A contract-spraying cooperative took me round its depot. It needs a battery crop-spraying quadcopter for small, wet or steep fields that a tractor can't enter. Its crews fly the machines and its own workshop pays for and fits every repair, so a broken part must be replaceable alone, and a broken blade at the field's edge with hand keys. They expect hard landings: twice the loaded weight must bend nothing.

**What it must do**
- Carry 22 litres, 22 kg of liquid, and hover with that load for 0.14 h.
- Run on 14-cell lithium packs, 51.8 V nominal, which their chargers serve. Continuous draw, spraying included, may be 7.7 kW.
- Spray at least 4 L/min over a swath of at least 4 m, with droplet size set from the ground.
- Be ready again within two minutes of landing, with fresh liquid and a fresh pack, without tools.

**Transport**
- One person packs it, without tools, into a van bay 1,000 × 950 mm on the floor.
- Two people lift it: at most 35 kg with its pack and no liquid.

**Environment**
- Pesticides, liquid fertiliser, spray oils, dust and sun. They hose it down each evening, so they ask for IP56.

**Business**
- We expect 1,000 a year.
- Factory cost should stay below $2,600 without the pack. They compare us with cheap imports, and they will count the price of spares.
- Our works is an aluminium and plastics shop. It has no composite lay-up and no certified aluminium welder, and assembly is by a small crew with hand tools.

---

## What one sortie demands

The pieces weigh 32.7 kg with the pack, before wires and hoses. With 22 kg of liquid that is 54.7 kg, or 54.7 × 9.81 / 4 = 134 N a rotor. I size hover at 130 N, which lifts 130 × 4 / 9.81 = 53.0 kg, so at least 1.7 kg has to come out. Peak is 228 N, which leaves 4 × 228 / 537 = 1.7 times the weight for gusts and climbs.

The 25 Ah pack holds 51.8 × 25 = 1,295 Wh, and 0.14 h at 7.7 kW takes 83% of it. A 22 Ah pack would weigh 1.3 kg less, but it would give up 95% of its charge and leave almost no reserve. The cells need about 3.2 L at 400 Wh/L; the case has 4.5 L.

A landing at twice the weight puts 2 × 537 / 4 = 268 N on each leg.

## Main choices

| Question | Chosen | Alternative | Why it loses |
|---|---|---|---|
| Rotor size | 900 mm, 1,830 W each in hover | 700 mm | Power grows as 1/diameter: 4 × 1,830 × 900/700 = 9.4 kW before spraying |
| Packing | Folding arms | Arms that come off | Four harnesses and hoses to unplug each time |
| Arm tube | Aluminium, 267 g | Carbon composite, about 158 g | Saves 0.44 kg in 55 kg, costs more, and we can't lay it up |
| Tank | Hangs through an open frame, lifts out upward | Slung under a closed plate | Can't be lifted out while the craft stands |
| Nozzles | Spinning discs | Pressure jets | A jet needs a new tip for another droplet size |

The rotor axes stand 865 mm from the centre. Neighbours are 865 × √2 = 1,223 mm apart, so 323 mm stays between blade circles.

## Folding four arms past one tank

With vertical pivots, front and rear arms would swing into the same space beside the body. I roll each pivot by 24° about its arm. Over 133° of fold the front arms rise and the rear arms drop; parked, their axes are 170 mm apart in height. Moulded forks on the frame's sides hold them behind rubber buffers.

Each nozzle hangs on a rubber neck. A rear nozzle must be tipped by hand past the front leg as its arm folds. That is the price of a short package.

## A hinge that flies without its pivot

At peak the rotor bends the arm with 228 × 0.553 = 126 N·m at the pivot. A latch that left the pivot in the load path would put 126 / 0.016 = 7.9 kN on the edges of its 16 mm tongue, and wear would become play.

So a union nut, M50 × 2, draws the arm's socket against the fixed root. Six turns move it 12 mm and free the arm. At the joint face, 118 N·m over about 46 mm asks 2.6 kN of one side of the nut. The faces meet on a ring of 35 to 47 mm diameter, which starts to open once the load's centre lies 9.2 mm off the axis. To keep it shut, the nut must first draw with about 118 / 0.0092 = 13 kN. At a friction of 0.1 in the thread and the 30° seat that takes about 100 N·m, far more than a bare hand gives on a 58 mm grip. So the nut needs a built-in lever or another clamp worked by hand, to be worked out and then tested. The nut also needs a catch, so that it can't turn back in flight. That need is missed: the catch has to hold at whatever angle the nut comes up tight, let go by hand and clear the folding arm, and the model doesn't have one.

The tube is 40 × 1.5 mm. Its weakest section is at the rivet holes: 228 × 475 mm = 108 N·m over a net modulus of 1,455 mm³ gives 74 MPa nominal, against a yield of about 240. Stress rises locally at the holes, so the arm needs a fatigue test.

## Rotor drive and blades

Hover takes 5.3 N·m at 2,830 rpm; the motor is rated for 6.2. Peak takes 9.2 N·m at 3,750 rpm against 9.5, which is a thin margin. At 100 rpm/V the motor gives 0.0955 N·m/A, so peak needs 96 A of a 120 A controller. Drive is direct, without gears. Each controller sits in a finned mount under its motor.

A blade of about 112 g with its centre near 172 mm pulls 0.112 × 0.172 × 393² = 3.0 kN. Two aluminium plates hold it on an M5 bolt and a 12 mm sleeve. Lift alone bends the blade root with about 30 N·m. In a 34 × 6.5 mm section that would be 125 MPa, and damp PA6-GF30 breaks at about 115, so the root is 9 mm thick: 125 × (6.5 / 9)² = 65 MPa. Just beyond it, at 66 mm radius, 27 N·m would give a 6 mm blade about 210 MPa; it is 10 mm thick there, for about 80 MPa. It thins to 7 mm at 102 mm radius and 5.5 mm at 210 mm, where 12 N·m over 140 mm³ gives 86 MPa, and lift alone stays near 90 MPa at most out to the tip. Centrifugal pull relieves much of that; how much must be shown on a spin rig.

## Frame round tank and pack

Two extruded rails, 25 × 50 mm, run beside the tank and carry the harness inside. One casting serves nose and tail, turned round, so 2,000 a year share a die. The tank stands 7 mm ahead of the rotors' centre, so trim changes little as it empties. The pack stands behind it; pumps, avionics and radars sit at the nose.

The landing gear is joined by sockets, clamps and dowels, since we don't weld. The legs are 18 × 1.5 mm tube. At a hard landing, 268 N × 111 mm over 296 mm³ gives 101 MPa at the socket's mouth.

## Liquid and wires

Two 2.5 L/min pumps each feed one side's nozzles. Valves at the nozzles open at 0.5 bar and stop dripping when the pumps stop. Each arm's hose, two power wires and two leads cross the hinge in one 16 mm conduit; in the tube the hose is a spiral that takes up the slack.

The power board is potted. The avionics sit on the deck inside a foam gasket.

## Pieces and how they are made

| Pieces | Material | Process | What it asks of the shape |
|---|---|---|---|
| Frame blocks, motor mounts, leg sockets | A380 | Die casting | Draft; seats milled or bored |
| Rails, tube clamps, collars | 6061-T6 | Extruded, sawn, drilled; clamp tongues milled | One constant section |
| Hinge roots and sockets | 6061-T6 | Extruded, turned, milled | A ridge for the pivot |
| Lock sleeves, hub spacers | 6061-T6 | Turned | Round form |
| Legs | 6061-T6 | Tube bending | One radius |
| Arm tubes, skid tubes, braces | 6061-T6 | Sawn, drilled where needed | Straight stock |
| Hub and clamp plates | 6061-T6 | Laser, then drilled | Flat outline |
| Belly plates, brackets | 5052-H32 | Laser, brake where bent | 2 mm sheet |
| Tank | HDPE | Rotomoulding | 3 mm wall, wide radii |
| Covers | ASA | Injection moulding | Draft, sun-resistant |
| Blades, forks, grips | PA6-GF30 | Injection moulding | Draft or a simple parting |
| Tank guides | Acetal | Laser | Flat outline |
| Deck | Phenolic laminate | Routing | 4 mm flat sheet |
| Necks; pads and bungs | CR; EPDM | Moulded; pads extruded and cured bent | No metal inserts |

Motors, controllers, pumps, nozzles, tap, couplings, radars, camera, flight electronics and pack are bought.

## Building it and mending it

Blocks and rails are bolted first. Each arm arrives complete with its harness, which is laid in the open frame before the belly plates close it. Then come legs, forks, guides, boards, covers, pumps and camera, and last blades, pack and tank.

A blade comes out after one bolt. An arm is held by one M6 screw, but its plugs lie behind covers and belly plates, so that is workshop work. At turnaround the crew turns two latches for the pack and parts two dry-break couplings and the level sensor's plug for the tank.

## Check against the brief

| Target | Verdict |
|---|---|
| 22 L, 22 kg | Missed until the hinge nuts have their catch and enough preload. 134 N a rotor is within the motors' rating, at 5.3 × 134 / 130 = 5.5 N·m of 6.2, but blade roots and hinge nuts are unproven; volume to be checked by filling |
| 0.14 h | To be flown; at the 8.0 kW that the present weight takes, it uses 0.14 × 8,040 / 1,295 = 87% of the charge |
| 51.8 V, 7.7 kW | Voltage met. Power missed: 130 N a rotor takes 4 × 1,830 + 6 × 60 + 20 = 7,700 W, exactly the limit, and 134 N takes 1,830 × (134 / 130)^1.5 = 1,915 W each, or 8.0 kW in all. It has to be worked out where 1.7 kg can come out, and the weight of wires, hoses, nut clamps and catches besides; the pack, at 1,295 / 10.85 = 119 Wh/kg, is the first place to look. Then the draw is to be measured |
| 4 L/min | Pumps rated 5 L/min together; flow at the nozzles to be tested |
| 4 m swath, droplet size | To be tested |
| Two-minute turnaround, no tools | No tools: met. Time to be tested |
| 1,000 × 950 mm bay | Met: 864 × 792 mm |
| One person, no tools | Missed until the hinge nuts have a clamp that a hand can work; only friction holds the folded blades, and rear nozzles need a hand |
| 35 kg | Not shown: the pieces' 32.7 kg leave 2.3 kg for wires, hoses, nut clamps and catches, whose weight has to be worked out; then to be weighed |
| Broken part replaced alone | Missed for bonded pieces: an arm tube goes with its hinge socket and end cap, a fork with its buffers, the power board with its tray, a speed controller with its motor mount, a nozzle's stem with its rubber neck, a skid tube with its dowels. The arm tube needs an adhesive that hot air releases and the sun doesn't, to be tested; may each of the other sets count as one spare? |
| Blade changed with hand keys | Met |
| Twice-weight landing | To be tested: legs see 101 MPa in a level landing; sockets and frame are unproven |
| IP56 | To be tested, the bought drives included |
| Pesticides, fertiliser, spray oils, dust, sun | Missed for mineral oils: they swell EPDM, of which the cap, tap and sensor seals, the tank's breather, the grommets and the hinge nuts' O-rings are made. These need a rubber that stands oil and fertiliser alike; the other materials are to be tested |
| $2,600 | Not costed; machine and spares must both be priced before release. Aluminium arms, one frame die and a rotomoulded tank serve it |

Other weak spots: the frame casting must be load-tested. Against a yield of 160 MPa I allow 160 / 1.5 = 107 at peak, and horns with walls of 3 and 4 mm would see an estimated 125. So their walls are 5 mm, their faces 5.5 and their bulkheads 7.5, each at least 5.5 / 4.5 = 1.22 times as thick, which brings the estimate to 125 / 1.22 = 102 MPa for about 0.1 kg. Losing one rotor means losing the craft. So the flight controller must hold it under 10 m and 7 m/s, inside a mapped fence, and stop the other rotors when one fails; these settings aren't in the model yet. It then travels 7 × √(2 × 10 / 9.81) = 10 m as it falls; the fence stands 30 m back from people and roads, which leaves room for wind, slopes and braking.

The model that follows isn't ready for release. Its weight, cost, seals and flight limits, the nuts' clamps and catches and the tube's adhesive hold it up; so does the answer on the other bonded sets.

design.py (build123d, millimetres) builds the pieces and their assembly, and ends with product, the parts list, where each made piece names the folder of its shop programs. Its other words: bodies: what moves as one, the first standing still; joins: how the copies of a body hold; joints: a tree, each at 0 in the pose drawn; stops: copies that meet at the end of a range; couples: gears, screws, belts and cables; followers: pushed along until they touch; cables: drawn only; order: each copy with the way it comes from, and how far; show: about six seconds of the product at work; bends: pressed aside as the other moves; carries: the load of its use; yearly: how many are made in a year; spec: the ratings, loads, sizes and flows of such a product; drives: what moves each axis; tools: tool points with their payload; balances: it walks, flies, swims or balances. Part 1 of 4:

FILE: design.py
"""Crop-spraying quadcopter with folding arms, drop-in tank and four spinning-disc nozzles.

The nose points to -y and the aircraft's left is +x. Pieces of the body have z = 0 at the frame's underside;
pieces of an arm have x along the arm, outward, and z = 0 on its axis.
"""
from collections import namedtuple
from functools import cache
from math import atan2, cos, degrees, radians, sin, tan

from build123d import *


def sind(angle):
    return sin(radians(angle))


def cosd(angle):
    return cos(radians(angle))


def tand(angle):
    return tan(radians(angle))


# ---------------------------------------------------------------- named sizes
SIDES = (-1, 1)
PITCH = {3: 0.5, 4: 0.7, 5: 0.8, 6: 1.0}
CLEAR = {3: 3.4, 4: 4.5, 5: 5.5, 6: 6.2}
DRAFT, DIE_DRAFT = 1, 1.5
SQUEEZED = 0.8  # what is left of a rubber washer's thickness once its screw is tight

# Layout
FRAME_Z, FRAME_H = 430, 56
ARM_H = FRAME_H / 2
MOTOR_R, PIVOT_R, ROOT_R = 865, 312, 277
PIVOT_OFFSET, HINGE_ROLL, FOLD = 32, 24, 133

# Rails and frame blocks
RAIL_X, RAIL_W, RAIL_H, RAIL_END = 164, 25, 50, 146
RAIL_WALL, RAIL_FLANGE, RAIL_LAND, RAIL_LAND_W, RAIL_PLAY = 2, 3, 9, 10, 0.2
RAIL_IN, RAIL_MID = RAIL_X - RAIL_W, RAIL_X - RAIL_W / 2
RAIL_BOLT_Y, FOOT_SCREW_Y = (99, 138), (96, 122)
CHEEK_X, FORK_X = 170.5, 171
BAY_X, BLOCK_END, BEAM_IN, BEAM_OUT, BAY_CORNER, TOE_X = 116, 76, 178, 222, 16, 128
BLOCK_WALL, BLOCK_ROOF, HORN_W, HORN_WALL, HORN_FACE, BULKHEAD = 3, 3.5, 60, 5, 5.5, 7.5
SPIGOT_D, SPIGOT_L, ROOT_SCREW_R, ANTENNA_R = 44, 52, 269, 251
BEAM_Y = (BEAM_IN + BEAM_OUT) / 2
RISER_X, RISER_D, PORT_X, PORT_Z, PORT_D = 80, 22, 62, 33, 25  # cable ways
BELLY_SCREWS = [(s * x, -(BEAM_OUT - 5)) for s in SIDES for x in (30, 142)]
DECK_SCREWS = [(s * x, -y) for s in SIDES for x, y in ((128, 112), (122, 200))]
SOCKET_SCREWS = [(s * 31, -190) for s in SIDES]
GUIDE_X, GUIDE_PITCH = 128, 30
SHEET, SHEET_BEND, SHEET_K, BELLY_BEND_Y, NOSE_SLOPE = 2, 2.5, 0.43, 228, 11
GROMMET_X, GROMMET_AHEAD, GROMMET_D, PLUG_D, DRAIN_D = 42, 22, 16, 10, 5
DRAINS = [(s * x, -y) for s in SIDES for x, y in ((129, 100), (140, 172))]

# Covers
COVER_WALL, INSERT_D, INSERT_L = 2, 5, 6  # M4 heat-set inserts
COVER_BACK, NOSE_Y, NOSE_W, NOSE_H, NOSE_DEPTH = 106, 331, 94, 64, 16
TAIL_FRONT, TAIL_Y, TAIL_X, TAIL_H = 184, 305, 155, 95
FRONT_BOSSES = [(s * x, -y) for s in SIDES for x, y in ((100, 123), (58, 270))]
REAR_BOSSES = [(s * 106, 206) for s in SIDES]
DECK_T, DECK_X = 4, 140  # stiff enough to ring well above the blades' 125 Hz
DECK_TOP = FRAME_H + DECK_T
# A wall inside the front cover closes the avionics in, and squeezes a foam gasket on the deck by a third
DAM_PLAN, DAM_T, GASKET_W, GASKET_T, DAM_Z = [(72, -284), (114, -226), (114, -COVER_BACK - 1)], 1.4, 6, 3, DECK_TOP + 2
LEAD_Z = DECK_TOP + GASKET_T + 1.3

# Tank and cap
TANK_Y, TANK_DEPTH, TANK_W, TANK_WAIST, TANK_WALL = -7, 190, 348, 270, 3
TANK_TOP, TANK_SEAT, TANK_CHIN, TANK_FLOOR, TANK_SUMP = 204, 58, -189, -211, -272  # the floor lies low enough for the scale's 22 litres
FRONT_CORNER, REAR_CORNER, WAIST_CORNER, TOP_BEVEL = (32, 37), (32, 47), (28, 38), (15, 13)  # bevels: across, and along or down
NECK_X, NECK_TILT, NECK_D, NECK_H, MOUTH_D, MOUTH_H, MOUTH_BORE, CAP_PITCH = 114, 28, 108, 46, 96, 20, 84, 6
CAP_D, CAP_WALL, CAP_SEAL = 122, 3, 1.7
CAP_BORE, CAP_TURNS, RIB_H, RIB_TIP, RIB_START = 97, 1.5, 2, 1.2, -15  # the filler's thread
OUTLET_Y, OUTLET_L, VALVE_TURN = 52, 16, 10
OUTLET_D, OUTLET_THREAD, OUTLET_PITCH, OUTLET_BORE, OUTLET_SEAL = 41, 44, 4, 24, 1.7  # canister thread DIN 45
OUTLET_RIB, THREAD_PLAY = (OUTLET_THREAD - OUTLET_D) / 2, 0.25
VALVE_R, VALVE_X, VALVE_Z, VALVE_END, VALVE_PORT_Y, SENSOR_D = 15, 25, -20, 49, 9.5, 12
PORT_THREAD, PORT_PITCH, COUPLING_L = 13.16, 1.337, 30  # G1/4

# Battery
BATTERY_Y, BATTERY_W, BATTERY_DEPTH, BATTERY_LOW, BATTERY_HEAD, BATTERY_TOP = 134, 210, 82, -157, 104, 152
GUIDE_T, GUIDE_W, GUIDE_PLAY, GROOVE_DEPTH, LUG_T = 3, 44, 0.3, 5, 6
LATCH_T, LATCH_WASHER, LATCH_HUB, LATCH_NOSE, LATCH_TAIL = 3, 1.5, 23, (22, 18), (17, 14)  # nose and tail: length, width
LATCH_STOP_D, DETENT_R, DETENT_HOLE, PLUNGER_D, PLUNGER_L, BALL_D = 4, 8, 3, 5, 6, 4
LATCH_BUSH_HOLE, LATCH_BUSH_L = 6.1, GUIDE_T + LUG_T + LATCH_T + SQUEEZED * LATCH_WASHER  # the bush stands on the frame block

# Hinge, from the pivot along the arm
ROOT_D, ROOT_BORE, BAND_D, SHOULDER_X, THREAD_X, SPLIT_X = 52, 32, 54, 18, 22, 34.5
LOCK_THREAD, LOCK_PITCH, LOCK_START, LOCK_END, LOCK_TRAVEL = 50, 2, 23, 62, 12  # M50 x 2
LOCK_BORE, RELIEF_D, FLANGE_D, FLANGE_END, LIP_BORE, SEAT_ANGLE = 47.85, 47, 47.6, 54, 44.2, 30
LUG_W, LUG_H, LUG_TIP, SLOT_W, TONGUE_T, PIN_D, BUSH_D = 18, 45, 40, 18.1, 16, 6, 8
SOCKET_D, SOCKET_BORE, SOCKET_FLOOR, SOCKET_END, RIVET_X = 44, 26, 40, 88, 78  # the rivets' heads keep the sleeve captive
RIVET_HOLE = 4.1  # for 4 mm blind rivets to ISO 15977
CORE_D, GRIP_D, GRIP_TAPER, GRIP_END, GRIP_TIP = 54, 58, 78, 93, 46
GRIP_SCREW_X, GRIP_SCREW_Y, GRIP_EAR, GRIP_GAP, GRIP_ROLL = (36, 72), 31, 4, 0.4, 40
KEY_X, KEY_W, KEY_DEPTH = 56, 4, 1
BUNG_SCREW_X, BUNG_SCREW_ANGLES = -27, [half + 2 * k * HINGE_ROLL for half in (0, 180) for k in (-1, 0, 1)]

# The lines cross the hinge in one slit conduit, each in its lane: diameter, aside and above the arm's axis
LANES = {"hose": (8, 0, -3), "-": (5, -2.5, 3.2), "+": (5, 2.5, 3.2), "signal": (3, -5.4, -0.8), "nozzle": (3.5, 5.3, -0.5)}
CONDUIT_D, CONDUIT_R = 16, (262, 442)

# Arm tube and motor mount, from the motor's axis
TUBE_D, TUBE_WALL, TUBE_FIT, TUBE_TIP = 40, 1.5, 40.1, 32
TUBE_L = MOTOR_R + TUBE_TIP - PIVOT_R - SOCKET_FLOOR
CLAMP_X, CLAMP_D, CLAMP_TOP, KEEL_W, KEEL_Z = (-40, 30), 46, 24, 26, -33
CLAMP_SCREW_X, CLAMP_SCREW_Z, SLIT = (-24, 20), -27, 2
MOUNT_X, MOUNT_W, MOUNT_TOP, MOUNT_WALL = (-85, 37), 52, 38, 2.8
MOUNT_SCREW_X, MOUNT_SCREW_Z = (-32, 22), 28.5
MOTOR_D, MOTOR_FOOT, MOTOR_H, MOTOR_PCD = 96, 5, 45, 40
PHASE_X, PHASE_HOLE, PHASE_WIRE = 26, 13, 3.2  # the motor's three leads leave its foot here
NOZZLE_X, JOINT_D, JOINT_H, STEM_D, STEM_L, STEM_THREAD, HEAD_D = -8, 35, 46, 16, 92, 12, 78
STALK_SCREWS, STALK_GIVE, STALK_DODGE = [(s * 21.5, s * 7) for s in SIDES], 45, 43

# Propeller
PROP_R, BLADE_PIVOT, BLADE_EYE, BLADE_T, BLADE_BUSH, WASHER_T, CUSHION_T = 450, 35, 17, 9, 12, 0.75, 2.5
HUB_T, CLAMP_PLATE_T, HUB_PCD, PILOT_D = 6, 4, 23, 8
HUB_SCREWS = [(s * HUB_PCD / 2 * cosd(45), t * HUB_PCD / 2 * cosd(45)) for s in SIDES for t in SIDES]
HUB_GAP, BLADE_SWING, BLADE_STOWED = BLADE_T + 2 * WASHER_T + SQUEEZED * CUSHION_T, (-109, 109), 92
# A rotor lifts about 130 N with 5.3 N m at 2830 rpm (hovering at 53 kg), and 228 N with 9.2 N m at 3750 rpm
# radius, leading edge (ahead, up), trailing edge (ahead, up), thickness
BLADE_ROWS = [(66, 17, 2, -26, -5, 10), (102, 18, 6, -57, -21, 7), (210, 15.5, 7, -40, -10, 5.5), (330, 12, 7, -24, -1.5, 3.6), (PROP_R, 9, 7.5, -9, 4.5, 2)]

# Parking forks
FORK_Y, FORK_T, FORK_WALL, FORK_SCREW_Y, FORK_SCREW_Z = 114, 18, 2.5, 98, 14
JAW_R, JAW_SHIFT, JAW_OUTER, JAW_LIP = 23.3, 2, 34, 22
BUFFER_X, BUFFER_D, BUFFER_OUT = 14, 8, 5.5  # the parked arm snaps in behind two rubber buffers

# Landing gear
LEG_D, LEG_WALL, LEG_BEND, LEG_LEAN, LEG_RAKE, LEG_L = 18, 1.5, 55, 14, 62, 372
SKID_X, SKID_HALF, LEG_FOOT, PAD_D, PAD_BORE, PAD_FOOT, PAD_SHIN = 246, 195, 79, 33, 17.4, 36, 26
BRACE_D, BRACE_UP, BRACE_REACH, CLIP_W, COLLAR_W = 14, 176, 19, 20, 24
DOWEL_D, DOWEL_BORE, DOWEL_L = LEG_D - 2 * LEG_WALL - 0.25, 10, 60

# Under the nose
PUMP_X, PUMP_Y, PUMP_Z, PUMP_HEAD, PUMP_CAN = 98, -216, -64, 64, 42
CAMERA_AHEAD, CAMERA_DROP, CAMERA_TILT = 46, 25, 12
HANGER_Y, PUMP_SCREW, PUMP_PORT_Y, PUMP_PORT_Z, PUMP_BARB = -196, 19, -24, 14, 46
METER_SCREW_X, METER_SCREW_Y, METER_IN_X, METER_OUT_X, METER_OUT_Z = 28, -186, 14, 48, -52
CAMERA_LUG, CAMERA_SCREW_X, NOSE_SCREW_X, NOSE_SCREW_AHEAD = 40, 8, 25, 95
RADAR_AHEAD, RADAR_DROP, RADAR_CLAMP_W, RADAR_SCREW_X, RADAR_SCREW_Z, HEIGHT_SCREW_Y = 10, 26, 44, 14, -12, 24

# Supply and boards
VOLTS, HOVER_WATTS, SPRAY_WATTS, AVIONICS_WATTS, BOARD_HOLE = 51.8, 1830, 60, 20, 3.2
BOARD_T, HUB_SIZE, HUB_LIFT, POWER_SIZE, POWER_Y, POWER_LIFT = 1.6, (112, 60), 6, (170, 62), 262, 6
HUB_HOLES = [(s * 36, t * 13) for s in SIDES for t in SIDES]
POWER_HOLES = [(s * 79, t * 25) for s in SIDES for t in SIDES]
BATTERY_WIRE, TERMINAL_HOLE, TERMINAL_D, CAPACITOR_D, SOLDER_H = 7, 5.2, 12, 16.6, 1.3
TRAY_LOW, TRAY_SEAT, TRAY_WALL, TRAY_ROOM, RESIN_TOP = 1, 12, 2, 1.5, 13.5
TRAY_SCREWS = [(s * 93, t * 24) for s in SIDES for t in SIDES]


# ---------------------------------------------------------------- features
Bore = namedtuple("Bore", "at along d depth tap tap_depth sink ream", defaults=(0, 0, 0, 0))
UP, DOWN = (0, 0, 1), (0, 0, -1)
ON_BASE = (Align.CENTER, Align.CENTER, Align.MIN)
UNDER_TOP = (Align.CENTER, Align.CENTER, Align.MAX)


def tapped(at, along, size, length, blind=False):
    """A coarse metric thread; a blind one is drilled three pitches deeper."""
    return Bore(at, along, round(size - PITCH[size], 1), length + (3 if blind else 4) * PITCH[size], size, length + (0 if blind else 2) * PITCH[size])


def drill(bores):
    """Cuts drilled, reamed, tapped and countersunk holes in the part being built."""
    for b in bores:
        r = b.d / 2
        wide, deep = (b.tap / 2, b.tap_depth) if b.tap else (b.ream / 2, b.depth - 0.5)
        steps = [(wide, 0), (wide, deep), (r, deep)] if wide else [(r, 0)]
        if b.sink:
            steps = [(b.sink / 2 + 1, -1), (steps[0][0], b.sink / 2 - steps[0][0]), *steps[1:]]
        frame = Plane(b.at, z_dir=b.along)
        outline = [(0, steps[0][1]), *steps, (r, b.depth), (0, b.depth + 0.6 * r)]
        revolve(shape_on(Plane(b.at, frame.x_dir, -frame.y_dir), outline), Axis(b.at, b.along), mode=Mode.SUBTRACT)


def shape_on(plane, corners, radius=0):
    """A closed outline on a plane, its corners rounded if a radius is given."""
    if sum(a[0] * b[1] - a[1] * b[0] for a, b in zip(corners, corners[1:] + corners[:1])) < 0:
        corners = corners[::-1]
    with BuildSketch(plane) as outline:
        Polygon(*corners, align=None)
        if radius:
            fillet(outline.vertices(), radius)
    return outline.sketch


def turn_z(profile, mode=Mode.ADD):
    """Revolves (radius, z) about z."""
    revolve(shape_on(Plane.XZ, profile), Axis.Z, mode=mode)


def turn_x(profile, mode=Mode.ADD):
    """Revolves (x, radius) about x."""
    revolve(shape_on(Plane.XZ, profile), Axis.X, mode=mode)


@cache
def lathed(*profile):
    with BuildPart() as part:
        turn_z(list(profile))
    return part.part


def slab(x, y, z, mode=Mode.ADD):
    """A box between two values on each axis."""
    with Locations((sum(x) / 2, sum(y) / 2, sum(z) / 2)):
        Box(abs(x[1] - x[0]), abs(y[1] - y[0]), abs(z[1] - z[0]), mode=mode)


def post(at, along, d, length, draft=0, mode=Mode.ADD):
    """A round boss from a point; with draft it grows along its length."""
    with Locations(Plane(at, z_dir=along)):
        if draft:
            Cone(d / 2, d / 2 + length * tand(draft), length, align=ON_BASE, mode=mode)
        else:
            Cylinder(d / 2, length, align=ON_BASE, mode=mode)


def oblong(x, y):
    return [(x[0], y[0]), (x[1], y[0]), (x[1], y[1]), (x[0], y[1])]


def symmetric(half):
    """An outline from its half on the +x side."""
    return half + [(-x, y) for x, y in reversed(half) if x]


def facet(a, b, c, inside):
    """The plane through three corners as a point and its normal, which looks away from inside."""
    normal = (Vector(b) - Vector(a)).cross(Vector(c) - Vector(a)).normalized()
    return a, tuple(normal if normal.dot(Vector(a) - Vector(inside)) > 0 else -normal)


def leaning(a, b, z, lean):
    """A wall through two points in plan at height z, outside to the right of a to b, leaning in as it rises."""
    out = Vector(b[1] - a[1], a[0] - b[0]).normalized()
    return (*a, z), (out.X * cosd(lean), out.Y * cosd(lean), sind(lean))


def faceted(facets, radius, wall=0, mirrored=True):
    """A convex body within flat facets, every edge rounded; with wall, the room inside it."""
    if mirrored:
        facets = facets + [((-p[0], p[1], p[2]), (-n[0], n[1], n[2])) for p, n in facets if abs(n[0]) > 1e-6]
    with BuildPart() as body:
        Box(1200, 1200, 1200)
        for point, normal in facets:
            out = Vector(normal).normalized()
            split(bisect_by=Plane(Vector(point) - out * radius, z_dir=out), keep=Keep.BOTTOM)
        offset(amount=radius - wall, kind=Kind.ARC)
    return body.part


def on_diagonal(r, aside, side=1):
    """Plan position at radius r on a front arm's line; aside counts toward the rail."""
    return side * (r + aside) * cosd(45), (aside - r) * cosd(45)


# ---------------------------------------------------------------- places
Corner = namedtuple("Corner", "name sx sy heading roll hand")
# Diagonal propellers share a hand and the other two are their mirror images, so that the torques cancel
CORNERS = [Corner("front right", -1, -1, 225, 180 - HINGE_ROLL, 1), Corner("front left", 1, -1, 315, HINGE_ROLL, -1),
           Corner("rear left", 1, 1, 45, 180 + HINGE_ROLL, 1), Corner("rear right", -1, 1, 135, -HINGE_ROLL, -1)]
FRAME = Pos(0, 0, FRAME_Z)
ENDS = [FRAME, FRAME * Rot(0, 0, 180)]
NOSE = Plane((0, -BELLY_BEND_Y, 0), (1, 0, 0), (0, sind(NOSE_SLOPE), cosd(NOSE_SLOPE)))
NECK = Plane((NECK_X, 0, TANK_TOP - 14), (cosd(NECK_TILT), 0, -sind(NECK_TILT)), (sind(NECK_TILT), 0, cosd(NECK_TILT)))
TANK = FRAME * Pos(0, TANK_Y, 0)
MOUTH = TANK * NECK.location * Pos(0, 0, NECK_H + MOUTH_H)


def arm_at(c, r):
    return FRAME * Rot(0, 0, c.heading) * Pos(r, 0, ARM_H)


def hinge_at(c):
    return arm_at(c, PIVOT_R) * Rot(c.roll, 0, 0)


def tip_at(c):
    return arm_at(c, MOTOR_R)


def spot(place, *point):
    """A point of a placed piece, in the product's frame."""
    return (place * Pos(*point)).position


def way(place, *direction):
    return spot(place, *direction) - place.position


def leg_plane(c):
    """x runs along the skid toward the bend, y up the leaning skid frame."""
    along, rise = Vector(0, c.sy, 0), Vector(-c.sx * sind(LEG_LEAN), 0, cosd(LEG_LEAN))
    return Plane((c.sx * SKID_X, c.sy * SKID_HALF, PAD_D / 2), along, along.cross(rise))


def on_shin(length):
    """A point of the leg's straight part, so far above the bend."""
    return (LEG_FOOT + LEG_BEND * sind(LEG_RAKE) - length * cosd(LEG_RAKE), LEG_BEND * (1 + cosd(LEG_RAKE)) + length * sind(LEG_RAKE), 0)


SHIN = (-cosd(LEG_RAKE), sind(LEG_RAKE), 0)

# Where the folded front left arm crosses its fork, from the middle of the fork's seat
FOLDED = hinge_at(CORNERS[1]) * Pos(0, PIVOT_OFFSET, 0) * Rot(0, 0, FOLD) * Pos(0, -PIVOT_OFFSET, 0)
FOLDED_WAY = way(FOLDED, 1, 0, 0)
JAW = FOLDED.position + FOLDED_WAY * ((FORK_Y - FOLDED.position.Y) / FOLDED_WAY.Y) - Vector(FORK_X, FORK_Y, FRAME_Z + ARM_H)
JAW_RISE = degrees(atan2(FOLDED_WAY.Z, FOLDED_WAY.Y))


# ---------------------------------------------------------------- covers
HOOD_PLAN = [(0, -NOSE_Y), (57, -NOSE_Y), (116, -321), (138, -300), (164, -226), (168, -COVER_BACK)]
TAIL_PLAN = [(TAIL_X, TAIL_FRONT), (TAIL_X, TAIL_Y - 12), (TAIL_X - 12, TAIL_Y), (0, TAIL_Y)]
NOSE_Z = (NOSE_Y - BELLY_BEND_Y) * tand(NOSE_SLOPE)
COVER_LEAN = 2
ANTENNA_X, ANTENNA_Y = on_diagonal(ANTENNA_R, 0)


def seam(body, a, b):
    """The edges of the body along which the skins of a and b cross."""
    return body.edges().filter_by(lambda e: all(skin.shell().distance_to(e @ 0.5) < 0.001 for skin in (a, b))).sort_by(Axis((0, 0, 0), (1, 2, 3)))


@cache
def hood(wall=0):
    """The front cover's body: a skirt, domed shoulders and a raised spine that runs down to the nose."""
    middle, peak, crest, brow = (0, -200, 40), (68, -236, 127), (34, -226, 147), (52, -327, 93)
    far = [((260, 0, 0), (1, 0, 0)), ((0, -430, 0), (0, -1, 0)), ((0, 0, 0), (0, 1, 0)), ((0, 0, -200), DOWN)]
    shoulders = faceted(far + [facet(peak, (62, -COVER_BACK, 126), (166, -COVER_BACK, 82), middle),
                               facet(peak, (166, -170, 83), (162, -228, 76), middle),
                               facet(peak, (162, -228, 76), (124, -314, 61), middle),
                               facet(peak, (0, *peak[1:]), (114, -320, 60), middle), ((0, 0, 132), UP)], 60, wall)
    spine = faceted(far + [facet(crest, brow, (72, -323, 60), middle), facet(crest, (0, *crest[1:]), (0, -COVER_BACK, 152), middle),
                           facet(crest, (0, *crest[1:]), brow, middle)], 8, wall)
    skirt = faceted([leaning(a, b, 20, COVER_LEAN) for a, b in zip(HOOD_PLAN, HOOD_PLAN[1:])]
                    + [leaning((1, -COVER_BACK), (0, -COVER_BACK), FRAME_H, COVER_LEAN), ((0, 0, -100), DOWN), ((0, 0, 260), UP)], 14, wall)
    with BuildPart() as roof:
        add([shoulders, spine])
        slab((-190, 190), (-NOSE_Y - 14, 16 - COVER_BACK), (-30, 200), Mode.INTERSECT)
        fillet(seam(roof, shoulders, spine), 10 + wall)
    with BuildPart() as body:
        add(roof.part)
        add(skirt, mode=Mode.INTERSECT)
        fillet(seam(body, roof.part, skirt), 6 - wall)
    return body.part


def cover_bosses(spots, floor, skin):
    """Hollow posts for the threaded inserts, from the floor up into the roof."""
    with BuildPart() as bosses:
        for x, y in spots:
            post((x, y, floor), UP, 2 * INSERT_D - 1.6, 70, 0.5)
            post((x, y, floor), UP, INSERT_D, INSERT_L, mode=Mode.SUBTRACT)
            post((x, y, floor + INSERT_L), UP, INSERT_D, 70, -0.5, Mode.SUBTRACT)
        add(skin, mode=Mode.INTERSECT)
    return bosses.part


def nose_outline(grow=0):
    """The nose insert seen from ahead."""
    half, lean = NOSE_W / 2 + grow, NOSE_H * tand(DRAFT)
    return shape_on(Plane.XZ, symmetric([(half + lean, -NOSE_H), (half - lean, NOSE_H + grow)]), 14 + grow)


def dam_outline(grow, plan=DAM_PLAN):
    with BuildSketch() as outline:
        add(shape_on(Plane.XY, symmetric(plan)))
        offset(amount=grow, kind=Kind.INTERSECTION)
    return outline.sketch


def dam():
    """Three sides of the avionics' room; the cover's back is the fourth."""
    plan = DAM_PLAN[:2] + [(DAM_PLAN[2][0], 0)]
    with BuildPart() as wall:
        extrude(Pos(0, 0, DAM_Z) * dam_outline(DAM_T / 2, plan), 90, UP, taper=-0.55)
        extrude(Pos(0, 0, DAM_Z) * dam_outline(-DAM_T / 2, plan), 90, UP, taper=0.55, mode=Mode.SUBTRACT)
        add(hood(COVER_WALL / 2), mode=Mode.INTERSECT)
    return wall.part


def gasket_outline():
    return dam_outline(GASKET_W / 2) - dam_outline(-GASKET_W / 2)


@cache
def make_cover_gasket():
    with BuildPart() as gasket:
        extrude(gasket_outline(), GASKET_T, UP)
    return gasket.part


@cache
def make_front_cover():
    with BuildPart() as cover:
        add(hood())
        add(hood(COVER_WALL), mode=Mode.SUBTRACT)
        split(bisect_by=NOSE, keep=Keep.TOP)
        step = [(-BELLY_BEND_Y - 2, -40), (-BEAM_OUT - 2, FRAME_H), (0, FRAME_H), (0, -40)]
        extrude(shape_on(Plane.YZ, step), 200, both=True, mode=Mode.SUBTRACT)
        extrude(Pos(0, 12 - NOSE_Y, NOSE_Z) * nose_outline(0.6), 20, mode=Mode.SUBTRACT)
        extrude(shape_on(Plane.XZ.offset(COVER_BACK - 1), symmetric([(DECK_X + 2, FRAME_H - 1), (DECK_X + 1, DAM_Z)])), 6, mode=Mode.SUBTRACT)
        add(dam())
        notch = [(ANTENNA_Y + s * w, z) for s, w, z in ((-1, 1.8, FRAME_H - 1), (1, 1.8, FRAME_H - 1), (1, 1.4, LEAD_Z + 1.4), (-1, 1.4, LEAD_Z + 1.4))]
        extrude(shape_on(Plane.YZ, notch), 200, both=True, mode=Mode.SUBTRACT)  # antenna leads, bedded in silicone
        add(cover_bosses(FRONT_BOSSES, DECK_TOP, hood(COVER_WALL / 2)))
    return cover.part


@cache
def tail(wall=0):
    """The rear cover's body, with a bay in its front for the battery's plug."""
    walls = [leaning(a, b, 0, COVER_LEAN) for a, b in zip(TAIL_PLAN, TAIL_PLAN[1:])]
    walls += [leaning((0, TAIL_FRONT), (1, TAIL_FRONT), FRAME_H, 12), ((0, 0, TAIL_H), UP), ((0, 0, -30), DOWN),
              ((TAIL_X - 12, 0, TAIL_H), (0.5, 0, 1))]
    bay = oblong((-44 - wall, 44 + wall), (150, 206 + wall))
    with BuildPart() as body:
        add(faceted(walls, 6, wall))
        extrude(shape_on(Plane.XY.offset(TAIL_H + 2), bay, 6 + wall), TAIL_H - FRAME_H + 6, DOWN, taper=3, mode=Mode.SUBTRACT)
    return body.part


@cache
def make_rear_cover():
    with BuildPart() as cover:
        add(tail())
        add(tail(COVER_WALL), mode=Mode.SUBTRACT)
        split(bisect_by=Plane.XY, keep=Keep.TOP)
        step = [(BELLY_BEND_Y + 2, -40), (BEAM_OUT + 2, FRAME_H), (0, FRAME_H), (0, -40)]
        extrude(shape_on(Plane.YZ, step), 200, both=True, mode=Mode.SUBTRACT)
        extrude(shape_on(Plane.XZ.offset(-215), symmetric([(17, FRAME_H - 1), (15, FRAME_H + 16)])), 20, mode=Mode.SUBTRACT)  # battery leads
        add(cover_bosses(REAR_BOSSES, FRAME_H, tail(COVER_WALL / 2)))
    return cover.part


# ---------------------------------------------------------------- tank
HANDLE = [(-140, TANK_TOP - 26), (-88, TANK_TOP + 44), (28, TANK_TOP + 44), (100, TANK_TOP + 4)]
TANK_HOLES = [Bore((0, OUTLET_Y, TANK_SUMP - OUTLET_L), UP, OUTLET_BORE, 6)]
TANK_BEADS, TANK_BEAD_DEPTH = (-36, -120), 8  # they keep the flat walls from bulging
TICKS, TICK_Y = [TANK_SEAT + 11 + 30 * k for k in range(4)], (-16, -4)
CHIN_SLOPE, FLANK_SLOPE, SUMP_HALF = 0.8, 1, 30  # the floor falls to the outlet from all sides


def tank_walls(width, front, rear):
    """Side, corners, front and back; the sides are crowned toward the mould's parting."""
    x, y = width / 2, TANK_DEPTH / 2
    return [f for s, (across, along) in zip(SIDES, (front, rear))
            for f in (((x, 0, 0), (cosd(DRAFT), s * sind(DRAFT), 0)), ((x - across, s * y, 0), (along, s * across, 0)), ((0, s * y, 0), (0, s, 0)))]


def top_bevel(point, normal):
    """The bevel between a wall and the tank's top."""
    out, (across, down) = Vector(normal).normalized(), TOP_BEVEL
    return (*point[:2], TANK_TOP - down), (out.X * down, out.Y * down, across)


@cache
def tank_body(wall=0):
    x, y, mouth = TANK_W / 2, TANK_DEPTH / 2, NECK_H + MOUTH_H - wall
    sides = tank_walls(TANK_W, FRONT_CORNER, REAR_CORNER)
    upper = sides + [top_bevel(*f) for f in sides[1:3] + sides[4:] + [((x, 0, 0), (1, 0, 0))]] + [((0, 0, TANK_TOP), UP), ((0, 0, TANK_SEAT), DOWN)]
    upper.append(facet((x, 8, 186), (x, 48, 100), (x - 12, 66, 186), (0, 0, TANK_SEAT)))
    lower = tank_walls(TANK_WAIST, WAIST_CORNER, WAIST_CORNER) + [((0, 0, TANK_SEAT + 40), UP), ((0, 0, TANK_SUMP), DOWN)]
    lower += [((TANK_WAIST / 2, 0, TANK_FLOOR), (FLANK_SLOPE, 0, -1)), ((0, -y, TANK_CHIN), (0, -CHIN_SLOPE, -1)), ((0, OUTLET_Y + SUMP_HALF, TANK_SUMP), (0, 1, -1))]
    neck = [(0, -36), (NECK_D / 2 - wall, -36), (NECK_D / 2 - wall, NECK_H - 4 - 0.4 * wall), (MOUTH_D / 2 - wall, NECK_H - 0.4 * wall),
            (MOUTH_D / 2 - wall, mouth - 1), (MOUTH_D / 2 - wall - 1, mouth), (0, mouth)]
    with BuildPart() as top:
        with BuildLine(Plane.XZ) as path:
            FilletPolyline(*HANDLE, radius=26)
        with BuildSketch(Plane(path.line @ 0, (0, 1, 0), path.line % 0)):
            RectangleRounded(30 - 2 * wall, 22 - 2 * wall, 7 - wall)
        sweep(path=path.line)
        revolve(shape_on(Plane(NECK.origin, NECK.y_dir, NECK.x_dir), neck), Axis(NECK.origin, NECK.z_dir))
    shoulders = faceted(upper, 9, wall)
    with BuildPart() as body:
        add([shoulders, top.part])
        fillet(seam(body, shoulders, top.part), 3 + wall)
        add(faceted(lower, 9, wall))
        blend, (across, along) = 0.3 + 0.6 * wall, WAIST_CORNER
        half = [(TANK_WAIST / 2 - across * (1 - 4 / along), y - 4), (TANK_WAIST / 2 - 1, y - along + 1)]
        waist = shape_on(Plane.XY.offset(TANK_SEAT + wall + 1), symmetric(half + [(TANK_WAIST / 2, 0)] + [(a, -b) for a, b in half[::-1]]))
        extrude(-Face(waist.wire().offset_2d(blend + 1 - wall, Kind.INTERSECTION)), blend + 3, taper=45)
        r, end = OUTLET_D / 2 - wall, wall - OUTLET_L
        add(Pos(0, OUTLET_Y, TANK_SUMP) * lathed((0, end), (r - 1, end), (r, end + 1), (r, wall - blend), (r + blend + 1, wall + 1), (0, wall + 1)))
        floor, half = y - TANK_BEAD_DEPTH - wall, 5 + 0.4 * wall
        for z in TANK_BEADS:
            for s in SIDES:
                bead = [(s * floor, z - half), (s * floor, z + half), (s * (floor + 12), z + half + 12), (s * (floor + 12), z - half - 12)]
                extrude(shape_on(Plane.YZ, bead), TANK_WAIST / 2, both=True, mode=Mode.SUBTRACT)
    return body.part


def thread_rib(d, start, turns, pitch=CAP_PITCH, high=RIB_H):
    """A moulded 60 degree thread on a diameter, upward from a height."""
    crest, base, half = d / 2 + high, d / 2 - 0.5, RIB_TIP / 2
    foot = half + (crest - base) * tand(30)
    section = shape_on(Plane.XZ, [(base, start - foot), (crest, start - half), (crest, start + half), (base, start + foot)])
    with BuildPart() as rib:
        with BuildLine() as path:
            Helix(pitch, pitch * turns, d / 2, (0, 0, start))
        sweep(section, path.line, is_frenet=True)
    return rib.part


@cache
def tank_skin():
    """The outside, with both threads and the level scale's ticks on the right side; the tick on the bevel is 22 litres."""
    across, down = TOP_BEVEL
    marks = [Plane((-TANK_W / 2, 0, z), (0, 1, 0), (-1, 0, 0)) for z in TICKS] + [Plane(((across - TANK_W) / 2, 0, TANK_TOP - down / 2), (0, 1, 0), (-down, 0, across))]
    with BuildPart() as skin:
        add(tank_body())
        add(NECK.location * Pos(0, 0, NECK_H + MOUTH_H) * thread_rib(MOUTH_D, RIB_START, CAP_TURNS))
        add(Pos(0, OUTLET_Y, TANK_SUMP - OUTLET_L) * thread_rib(OUTLET_D, OUTLET_PITCH, 1.75, OUTLET_PITCH, OUTLET_RIB))
        for mark in marks:
            extrude(shape_on(mark.offset(-0.5), oblong(TICK_Y, (-2, 2))), 1.1, taper=30)
    return skin.part


@cache
def make_tank():
    with BuildPart() as tank:
        add(tank_skin())
        add(tank_body(TANK_WALL), mode=Mode.SUBTRACT)
        post(NECK.from_local_coords((0, 0, NECK_H + 10)), NECK.z_dir, MOUTH_BORE, MOUTH_H, mode=Mode.SUBTRACT)
        drill(TANK_HOLES)
    return tank.part


# ---------------------------------------------------------------- propeller
def aerofoil(r, lead_y, lead_z, trail_y, trail_z, thick):
    """A cambered section with a narrow land at each edge."""
    def surface(side):
        points = []
        for f, fullness in ((0, 0), (0.06, 0.55), (0.3, 1), (0.65, 0.68), (1, 0)):
            camber = 0.14 * (lead_y - trail_y) * f * (1 - f)
            points.append((lead_y + (trail_y - lead_y) * f, lead_z + (trail_z - lead_z) * f + camber + side * (0.5 + (thick - 1) / 2 * fullness)))
        return points
    return blade_section(r, surface(1), surface(-1))


def blade_section(r, back, face):
    with BuildSketch(Plane.YZ.offset(r - BLADE_PIVOT)) as section:
        with BuildLine():
            Spline(*back)
            Line(back[-1], face[-1])
            Spline(*reversed(face))
            Line(face[0], back[0])
        make_face()
    return section.sketch.face()


@cache
def make_blade_ccw():
    flat = [[(BLADE_EYE * (1 - k / 2), s * BLADE_T / 2) for k in range(5)] for s in (1, -1)]
    sections = [blade_section(BLADE_PIVOT + BLADE_EYE, *flat), *(aerofoil(*row) for row in BLADE_ROWS)]
    with BuildPart() as blade:
        loft(sections[:3], ruled=True)
        loft(sections[2:])
        Cylinder(BLADE_EYE, BLADE_T)
        slab((0, BLADE_EYE), (-BLADE_EYE, BLADE_EYE), (-BLADE_T / 2, BLADE_T / 2))
        Cylinder(BLADE_BUSH / 2 + 0.1, BLADE_T, mode=Mode.SUBTRACT)
    return blade.part


@cache
def make_blade_cw():
    with BuildPart() as blade:
        mirror(make_blade_ccw(), Plane.XZ)
    return blade.part


def hub_outline():
    with BuildSketch() as flat:
        SlotOverall(2 * (BLADE_PIVOT + 14), SPACER_D)
        with Locations(*HUB_SCREWS):
            Circle(CLEAR[4] / 2, mode=Mode.SUBTRACT)
    return flat.sketch


HUB_PLATE_HOLES = [tapped((s * BLADE_PIVOT, 0, HUB_T), DOWN, 5, HUB_T) for s in SIDES] + [Bore((0, 0, HUB_T), DOWN, PILOT_D - 0.2, HUB_T + 2, ream=PILOT_D)]
CLAMP_PLATE_HOLES = [Bore((s * BLADE_PIVOT, 0, CLAMP_PLATE_T), DOWN, 5.1, CLAMP_PLATE_T + 1) for s in SIDES]
SPACER_D = 32
SPACER_HOLES = [Bore((x, y, HUB_GAP), DOWN, CLEAR[4], HUB_GAP + 1) for x, y in HUB_SCREWS]


@cache
def make_hub_plate():
    with BuildPart() as plate:
        extrude(hub_outline(), HUB_T)
        drill(HUB_PLATE_HOLES)
    return plate.part


@cache
def make_clamp_plate():
    with BuildPart() as plate:
        extrude(hub_outline(), CLAMP_PLATE_T)
        drill(CLAMP_PLATE_HOLES)
    return plate.part


@cache
def make_hub_spacer():
    with BuildPart() as spacer:
        Cylinder(SPACER_D / 2, HUB_GAP, align=ON_BASE)
        Hole(PILOT_D / 2)
        drill(SPACER_HOLES)
    return spacer.part


# ---------------------------------------------------------------- landing gear
def leg_path(foot, shin):
    with BuildLine() as path:
        straight = Line((LEG_FOOT - foot, 0), (LEG_FOOT, 0))
        bend = JernArc(straight @ 1, (1, 0), LEG_BEND, 180 - LEG_RAKE)
        Line(bend @ 1, on_shin(shin))
    return path.line


def bent_tube(d, bore, foot, shin):
    with BuildPart() as tube:
        with BuildSketch(Plane.YZ.offset(LEG_FOOT - foot)):
            Circle(d / 2)
            Circle(bore / 2, mode=Mode.SUBTRACT)
        sweep(path=leg_path(foot, shin))
    return tube.part


LEG_BOLT, LEG_SEAT, SLEEVE_D, FOOT_T = 14, 32, 24, 7.5
LEG_HOLES = [Bore((*on_shin(LEG_L - LEG_BOLT)[:2], LEG_D / 2), DOWN, 4.2, LEG_D + 1)]


def leg_top(c):
    """At the leg's upper end: z runs down the leg, x square to the skid frame."""
    place = leg_plane(c).location
    return Plane(spot(place, *on_shin(LEG_L)), way(place, 0, 0, c.sx * c.sy), -way(place, *SHIN))


def brace_clip(c):
    """On the leg at the brace's height: z runs up the leg, x toward the other side."""
    place = leg_plane(c).location
    up, across = way(place, *SHIN), Vector(-c.sx, 0, 0)
    return Plane(spot(place, *on_shin(BRACE_UP)), across - up * across.dot(up), up)


BRACE_EYE = brace_clip(CORNERS[1]).from_local_coords((BRACE_REACH, 0, 0))
BRACE_HALF = round(BRACE_EYE.X + 6)
BRACE_HOLES = [Bore((s * BRACE_EYE.X, 0, BRACE_D / 2), DOWN, 4.2, BRACE_D + 1) for s in SIDES]


@cache
def make_leg():
    with BuildPart() as leg:
        add(bent_tube(LEG_D, LEG_D - 2 * LEG_WALL, LEG_FOOT, LEG_L))
        drill(LEG_HOLES)
    return leg.part


@cache
def make_skid_pad():
    return bent_tube(PAD_D, PAD_BORE, PAD_FOOT, PAD_SHIN)


def straight_tube(d, wall, start, end, holes=()):
    with BuildPart() as tube:
        turn_x(oblong((start, end), (d / 2 - wall, d / 2)))
        drill(holes)
    return tube.part


@cache
def make_skid_tube():
    return straight_tube(LEG_D, LEG_WALL, -SKID_HALF, SKID_HALF)


@cache
def make_skid_dowel():
    """Half of it is bonded in the skid tube, the other half goes into the leg."""
    with BuildPart() as dowel:
        turn_z(oblong((DOWEL_BORE / 2, DOWEL_D / 2), (-DOWEL_L / 2, DOWEL_L / 2)))
        chamfer(dowel.edges().filter_by(GeomType.CIRCLE).group_by(SortBy.RADIUS)[-1].sort_by(Axis.Z)[-1], 1)
    return dowel.part


@cache
def make_brace():
    return straight_tube(BRACE_D, LEG_WALL, -BRACE_HALF, BRACE_HALF, BRACE_HOLES)


def socket_axis(side):
    top = leg_top(CORNERS[side > 0])
    return Plane(top.origin - FRAME.position, top.x_dir, top.z_dir)


def leg_socket_holes(side):
    axis = socket_axis(side)
    return [Bore(tuple(axis.from_local_coords((0, 0, LEG_SEAT))), tuple(-axis.z_dir), LEG_D, LEG_SEAT + 0.6, ream=LEG_D + 0.1),
            Bore(tuple(axis.from_local_coords((SLEEVE_D / 2 + 0.5, 0, LEG_BOLT))), tuple(-axis.x_dir), 4.2, SLEEVE_D + 2),
            *(Bore((side * RAIL_MID, -y, -SHEET), DOWN, CLEAR[5], FOOT_T + 1) for y in FOOT_SCREW_Y)]


@cache
def leg_socket_casting(side):
    """A sleeve on a foot; the die opens along the leg."""
    axis = socket_axis(side)
    plan = [(side * x, y) for x, y in ((142, -84), (163, -84), (163, -158), (127, -158), (127, -126))]
    top = shape_on(Plane.XY.offset(-SHEET), plan, 6).face()
    under = Face(top.outer_wire().offset_2d(-0.2)).translate(axis.z_dir * (-FOOT_T / axis.z_dir.Z))
    mouth = axis.from_local_coords((0, 0, LEG_SEAT))
    with BuildPart() as core:
        post(mouth, -axis.z_dir, LEG_D - 0.5, 60, -DIE_DRAFT)
        split(bisect_by=Plane.XY.offset(-SHEET - 4), keep=Keep.BOTTOM)
    with BuildPart() as socket:
        post(mouth, -axis.z_dir, SLEEVE_D, 62, DRAFT)
        split(bisect_by=Plane.XY.offset(-SHEET), keep=Keep.BOTTOM)
        loft([top, under], ruled=True)
        add(core.part, mode=Mode.SUBTRACT)
    return socket.part


def leg_socket(side):
    with BuildPart() as socket:
        add(leg_socket_casting(side))
        drill(leg_socket_holes(side))
    return socket.part


@cache
def make_leg_socket_left():
    return leg_socket(1)


@cache
def make_leg_socket_right():
    return leg_socket(-1)


def clip_section(bore, outside, ears, reach, gap=0):
    """A ring with a lug toward +x; a gap parts the lug into two ears."""
    with BuildSketch() as section:
        Circle(outside / 2)
        Polygon(*oblong((0, reach), ears), align=None)
        fillet(section.vertices().group_by(Axis.X)[-1], 1)
        Circle(bore / 2, mode=Mode.SUBTRACT)
        if gap:
            Polygon(*oblong((0, reach + 1), (-gap / 2, gap / 2)), align=None, mode=Mode.SUBTRACT)
    return section.sketch


def clip(section, width, holes):
    with BuildPart() as part:
        extrude(section, width / 2, both=True)
        drill(holes)
    return part.part


CLIP_EAR, COLLAR_EAR, COLLAR_SCREW, RADAR_EAR = BRACE_D / 2 + 3, (-5.5, 6.5), 16, 5
BRACE_CLAMP = (LEG_D, LEG_D + 5, (-CLIP_EAR, CLIP_EAR), BRACE_REACH + 7, BRACE_D + 0.6)  # it closes on the leg before its ears meet the brace
SKID_COLLAR = (LEG_D, LEG_D + 7, COLLAR_EAR, COLLAR_SCREW + 5)
RADAR_CLAMP = (BRACE_D, 2 * RADAR_AHEAD, (-RADAR_AHEAD, RADAR_EAR), 6 - RADAR_SCREW_Z)
BRACE_CLAMP_HOLES = [Bore((BRACE_REACH, -CLIP_EAR, 0), (0, 1, 0), 4.2, 2 * CLIP_EAR + 1)]
COLLAR_SCREW_Z = [s * COLLAR_W / 4 for s in SIDES]  # one screw for each tube
SKID_COLLAR_HOLES = [b for z in COLLAR_SCREW_Z for b in (Bore((COLLAR_SCREW, COLLAR_EAR[0], z), (0, 1, 0), CLEAR[4], 5), tapped((COLLAR_SCREW, COLLAR_EAR[1], z), (0, -1, 0), 4, 5.5))]
RADAR_CLAMP_HOLES = [Bore((-RADAR_SCREW_Z, -RADAR_AHEAD, s * RADAR_SCREW_X), (0, 1, 0), CLEAR[3], RADAR_AHEAD + RADAR_EAR + 1) for s in SIDES]


@cache
def make_brace_clamp():
    return clip(clip_section(*BRACE_CLAMP), CLIP_W, BRACE_CLAMP_HOLES)


@cache
def make_skid_collar():
    return clip(clip_section(*SKID_COLLAR, SLIT), COLLAR_W, SKID_COLLAR_HOLES)


@cache
def make_radar_clamp():
    return clip(clip_section(*RADAR_CLAMP, SLIT), RADAR_CLAMP_W, RADAR_CLAMP_HOLES)


# ---------------------------------------------------------------- frame
TANK_GUIDE_T, TANK_GUIDE_Y, TANK_GUIDE_HALF, TANK_PLAY = TANK_SEAT - RAIL_H, 50, 68, 0.4
RAIL_FACES = ((RAIL_H, DOWN), (0, UP))
RAIL_HOLES = [tapped((RAIL_MID, s * y, z), along, size, RAIL_LAND) for (z, along), size, spots in zip(RAIL_FACES, (6, 5), (RAIL_BOLT_Y, FOOT_SCREW_Y)) for s in SIDES for y in spots]
RAIL_HOLES += [tapped((RAIL_MID, TANK_Y + s * TANK_GUIDE_Y, z), along, 4, RAIL_LAND) for z, along in RAIL_FACES for s in SIDES]
TANK_GUIDE_HOLES = [Bore((RAIL_MID, s * TANK_GUIDE_Y, TANK_GUIDE_T), DOWN, CLEAR[4], TANK_GUIDE_T + 1, sink=9.4) for s in SIDES]


def rail_section():
    """A box that carries the harness, with a land for screws along its roof and along its floor."""
    half, land = RAIL_W / 2 - RAIL_WALL, RAIL_LAND_W / 2
    floor = [(land, RAIL_LAND), (land + 1, RAIL_FLANGE), (half, RAIL_FLANGE)]
    void = [(RAIL_MID + x, z) for x, z in symmetric(floor + [(x, RAIL_H - z) for x, z in floor[::-1]])]
    return shape_on(Plane.XZ, oblong((RAIL_IN, RAIL_X), (0, RAIL_H)), 1.5) - shape_on(Plane.XZ, void, 1)


@cache
def make_side_rail():
    with BuildPart() as rail:
        extrude(rail_section(), RAIL_END, both=True)
        drill(RAIL_HOLES)
    return rail.part


def tank_guide_outline():
    """A yoke whose horns take the tank's bevelled corners; one above and one below each rail keep the tank from rocking."""
    across, along = WAIST_CORNER
    side, slant = TANK_WAIST / 2 + 1, degrees(atan2(across, along))
    knee = TANK_DEPTH / 2 - along + (TANK_PLAY - cosd(slant)) / sind(slant)
    half = [(side, knee), (side - (TANK_GUIDE_HALF - 2 - knee) * tand(slant), TANK_GUIDE_HALF - 2), (side - 6, TANK_GUIDE_HALF), (RAIL_X - 2, TANK_GUIDE_HALF)]
    return shape_on(Plane.XY, half + [(x, -y) for x, y in half[::-1]], 1)


@cache
def make_tank_guide():
    with BuildPart() as guide:
        extrude(tank_guide_outline(), TANK_GUIDE_T)
        drill(TANK_GUIDE_HOLES)
    return guide.part


BLOCK_STOCK, FORK_SEAT = 2, (-FORK_Y - FORK_T / 2 - 1, 8 - FORK_SCREW_Y)
BLOCK_HOLES = [Bore((s * RAIL_MID, -y, FRAME_H), DOWN, 6.6, 7) for s in SIDES for y in RAIL_BOLT_Y]
BLOCK_HOLES += [tapped((x, y, FRAME_H), DOWN, 3, FRAME_H - RAIL_H) for x, y in DECK_SCREWS + [(x, y - BEAM_Y) for x, y in HUB_HOLES]]
BLOCK_HOLES += [tapped((x, y, FRAME_H), DOWN, 4, FRAME_H - RAIL_H) for x, y in SOCKET_SCREWS]
BLOCK_HOLES += [tapped((s * GUIDE_X, k * GUIDE_PITCH / 2 - BATTERY_Y, FRAME_H), DOWN, 4, FRAME_H - RAIL_H) for s in SIDES for k in (-1, 0, 1)]
BLOCK_HOLES += [Bore((x, -y, FRAME_H), DOWN, CLEAR[4], BLOCK_ROOF + 1) for x, y in REAR_BOSSES]
BLOCK_HOLES += [Bore((*on_diagonal(ROOT_SCREW_R, 0, s), FRAME_H), DOWN, CLEAR[6], 8) for s in SIDES]
BLOCK_HOLES += [tapped((*on_diagonal(ANTENNA_R, 0, s), FRAME_H), DOWN, 5, 7) for s in SIDES]
BLOCK_HOLES += [tapped((x, y, 0), UP, 4, 10, blind=True) for x, y in BELLY_SCREWS]
BLOCK_HOLES += [tapped((s * FORK_X, -FORK_SCREW_Y, ARM_H + t * FORK_SCREW_Z), (-s, 0, 0), 4, FORK_X - RAIL_X) for s in SIDES for t in SIDES]
BLOCK_HOLES += [Bore((s * PORT_X, -BEAM_OUT, PORT_Z), (0, 1, 0), PORT_D, 6) for s in SIDES]


def bay_side():
    """The block's outline from the horn along the cheek, round the toe and back to the beam."""
    return [(CHEEK_X, HORN_W / 2 / cosd(45) - CHEEK_X), (CHEEK_X, -BLOCK_END), (TOE_X, -BLOCK_END), (BAY_X, -BLOCK_END - BAY_CORNER),
            (BAY_X, BAY_CORNER - BEAM_IN), (BAY_X - BAY_CORNER, -BEAM_IN)]


def block_plan():
    face = ROOT_R + BLOCK_STOCK
    return symmetric([(face / cosd(45) - BEAM_OUT, -BEAM_OUT), on_diagonal(face, HORN_W / 2), *bay_side()])


def horn_patch(r, aside, side):
    return [on_diagonal(a, b, side) for a, b in oblong(r, aside)]


@cache
def block_outside():
    with BuildPart() as block:
        extrude(shape_on(Plane.XY, block_plan(), 3), FRAME_H, taper=DIE_DRAFT)
        for s in SIDES:
            slab((s * (FORK_X - BLOCK_WALL), s * FORK_X), FORK_SEAT, (0, FRAME_H))
    return block.part

@cache
def block_casting():
    """A U-shaped tray, open below. Two bulkheads in each horn carry the hinge root; the horn's wall runs on beside the rail as a full-height cheek."""
    inner, way_half = ROOT_R - SPIGOT_L + 2, RAIL_W / 2 + RAIL_PLAY + RAIL_H * tand(DIE_DRAFT)
    with BuildSketch() as rooms:
        add(shape_on(Plane.XY, block_plan()))
        offset(amount=-BLOCK_WALL, kind=Kind.INTERSECTION)
        for s in SIDES:
            for r, aside in (((inner, inner + BULKHEAD), (-HORN_W / 2, HORN_W / 2)), ((ROOT_R - HORN_FACE, 300), (-40, 40)),
                             ((inner, 300), (-HORN_W / 2, HORN_WALL - HORN_W / 2)), ((inner, 300), (HORN_W / 2 - HORN_WALL, HORN_W / 2))):
                add(shape_on(Plane.XY, horn_patch(r, aside, s)), mode=Mode.SUBTRACT)
            x, aside = RAIL_MID + way_half, HORN_W / 2 - HORN_FACE
            cheek = [(FORK_X, -BLOCK_END), (x, -BLOCK_END), (x, aside / cosd(45) - x), on_diagonal(inner + 1, aside), on_diagonal(inner + 1, HORN_W / 2)]
            add(shape_on(Plane.XY, [(s * x, y) for x, y in cheek]), mode=Mode.SUBTRACT)
        with Locations(*BELLY_SCREWS):
            Rectangle(8, 8, mode=Mode.SUBTRACT)
        fillet(rooms.vertices(), 2.5)
    with BuildPart() as hollow:
        for room in rooms.faces():
            extrude(room, FRAME_H - BLOCK_ROOF, UP, taper=DIE_DRAFT)
        for s in SIDES:
            rail_pad = oblong((s * 98, s * 230), (-190, 10 - BLOCK_END))
            extrude(shape_on(Plane.XY.offset(FRAME_H), rail_pad), FRAME_H - RAIL_H, DOWN, taper=10, mode=Mode.SUBTRACT)
            rail_rib = oblong((s * BAY_X, s * (RAIL_IN - RAIL_PLAY)), (2 - RAIL_END, 7 - RAIL_END))
            extrude(-shape_on(Plane.XY.offset(RAIL_H), rail_rib, 2).face(), RAIL_H / 2, taper=DIE_DRAFT, mode=Mode.SUBTRACT)
            saddle = horn_patch((inner, ROOT_R), (-12, 12), s)
            extrude(shape_on(Plane.XY.offset(FRAME_H), saddle), 7, DOWN, taper=10, mode=Mode.SUBTRACT)
            rail_way = oblong((s * (RAIL_MID - way_half), s * (RAIL_MID + way_half)), (-BLOCK_END - 12, 10 - BLOCK_END))
            extrude(shape_on(Plane.XY, rail_way), RAIL_H, taper=DIE_DRAFT)
            post((s * RISER_X, -BEAM_Y, FRAME_H), DOWN, RISER_D + 4, 5, 5)
        for x, y in SOCKET_SCREWS:
            post((x, y, RAIL_H), UP, 9, FRAME_H - RAIL_H, 10, Mode.SUBTRACT)
    with BuildPart() as block:
        add(block_outside())
        add(hollow.part, mode=Mode.SUBTRACT)
    return block.part


@cache
def make_frame_block():
    with BuildPart() as block:
        add(block_casting())
        for s in SIDES:
            face, out = Vector(*on_diagonal(ROOT_R, 0, s), ARM_H), Vector(*on_diagonal(1, 0, s))
            split(bisect_by=Plane(face, z_dir=out), keep=Keep.BOTTOM)
            post(face, -out, SPIGOT_D, SPIGOT_L + 1, mode=Mode.SUBTRACT)
            post(face - out * 0.5, out, SPIGOT_D, 1, 45, mode=Mode.SUBTRACT)
        drill(BLOCK_HOLES)
    return block.part


def deck_outline():
    with BuildSketch() as flat:
        add(shape_on(Plane.XY, symmetric([(92, -289), (DECK_X, -226), (DECK_X, 2 - COVER_BACK)]), 8))
        for d, spots in DECK_HOLES.items():
            with Locations(*spots):
                Circle(d / 2, mode=Mode.SUBTRACT)
    return flat.sketch


GROMMET_Y = -BELLY_BEND_Y - GROMMET_AHEAD
DECK_HOLES = {CLEAR[3]: DECK_SCREWS + [(x, y - BEAM_Y) for x, y in HUB_HOLES], CLEAR[4]: FRONT_BOSSES,
              RISER_D: [(s * x, y) for s in SIDES for x, y in ((GROMMET_X, GROMMET_Y), (RISER_X, -BEAM_Y))]}


@cache
def make_deck():
    with BuildPart() as deck:
        extrude(deck_outline(), DECK_T)
    return deck.part


# Sockets on the hub board, sockets and solder lands on the power board, in each board's own x and y
HUB_PORTS = {"controller": (0, 24), "radio": (-34, 24), "receiver": (34, 24), "spray": (-18, 12), "avionics": (20, 15), "power module": (-12, -13), "level": (12, -13),
             "pump right": (-35, -24), "camera": (-20, -24), "meter": (-7, -24), "obstacle": (7, -24), "height": (20, -24), "pump left": (35, -24)}
HUB_PORTS |= {f"{line} {c.name}": (c.sx * 49, c.sy * y) for c in CORNERS for line, y in (("signal", 5), ("nozzle", 17))}
POWER_PORTS = {"battery +": (-9, 0), "battery -": (9, 0), "data": (0, -24), "spray": (-64, -20), "avionics": (62, -20)}
POWER_PORTS |= {f"{c.name} {pole}": (c.sx * x, 9 + 8 * c.sy) for c in CORNERS for pole, x in (("+", 44), ("-", 60))}
ARM_SOCKETS = [POWER_PORTS[f"{c.name} {pole}"] for c in CORNERS for pole in "+-"]
CAPACITORS = [(s * 28, t * 19) for s in SIDES for t in SIDES]
# name: place on the power board, length, width, height
POTTED = {"spray fuse": ((-49, -20), 12, 4, 3.5), "avionics fuse": ((46, -20), 7, 3.5, 3), "bleeder": ((-6, 24), 14.5, 3.5, 3.5), "lamp": ((-1, 19), 6, 6, 9)}


def bare_board(size, holes, *wire_holes):
    with BuildPart() as board:
        extrude(pierced(shape_on(Plane.XY, oblong(*[(-v / 2, v / 2) for v in size])), [(BOARD_HOLE, holes), *wire_holes]), BOARD_T)
    return board.part


@cache
def make_hub_board():
    return bare_board(HUB_SIZE, HUB_HOLES)


@cache
def make_power_board():
    x, y = POWER_PORTS["spray"]
    return bare_board(POWER_SIZE, POWER_HOLES, (BATTERY_WIRE, [POWER_PORTS[f"battery {pole}"] for pole in "+-"]), (TERMINAL_HOLE, ARM_SOCKETS),
                      (1.7, [(x + 3 * s, y) for s in SIDES]))


def tray_room(wall=0, top=TRAY_SEAT + TRAY_WALL):
    """The room inside the power board's tray; with wall, its outside."""
    with BuildPart() as room:
        with BuildSketch(Plane.XY.offset(TRAY_LOW + TRAY_WALL - wall)):
            RectangleRounded(*(v + 2 * (TRAY_ROOM + wall) for v in POWER_SIZE), 2 + wall)
        extrude(amount=top - TRAY_LOW - TRAY_WALL + wall, taper=-DRAFT)
    return room.part


def tray_outside():
    with BuildPart() as tray:
        add(tray_room(TRAY_WALL))
        x, y = TRAY_SCREWS[-1]
        extrude(shape_on(Plane.XY.offset(TRAY_SEAT), oblong((-x - 5, x + 5), (-y - 5, y + 5)), 4), TRAY_WALL)
    return tray.part


@cache
def make_power_tray():
    """The board lies on four pegs in it and is potted."""
    with BuildPart() as tray:
        add(tray_outside())
        add(tray_room(), mode=Mode.SUBTRACT)
        for x, y in POWER_HOLES:
            post((x, y, POWER_LIFT), DOWN, 4.5, POWER_LIFT - TRAY_LOW - 1, DRAFT)
            post((x, y, POWER_LIFT), UP, BOARD_HOLE - 0.6, 3)
        for x, y in TRAY_SCREWS:
            post((x, y, TRAY_SEAT), UP, CLEAR[3], TRAY_WALL, mode=Mode.SUBTRACT)
    return tray.part


@cache
def make_potting():
    """It covers every live pad, fuse and soldered lead; only the capacitors, the lamp and the arms' sealed sockets stand out."""
    with BuildPart() as resin:
        add(tray_room(top=RESIN_TOP))
        add(make_power_tray(), mode=Mode.SUBTRACT)
        slab(*[(-v / 2, v / 2) for v in POWER_SIZE], (POWER_LIFT, POWER_LIFT + BOARD_T), Mode.SUBTRACT)
        for d, spots in ((CAPACITOR_D, CAPACITORS), (TERMINAL_D, ARM_SOCKETS)):
            for x, y in spots:
                post((x, y, POWER_LIFT - SOLDER_H), UP, d, RESIN_TOP, mode=Mode.SUBTRACT)
        for at, length, width, high in POTTED.values():
            with Locations((*at, POWER_LIFT - SOLDER_H)):
                Box(length, width, SOLDER_H + BOARD_T + high, align=ON_BASE, mode=Mode.SUBTRACT)
    return resin.part
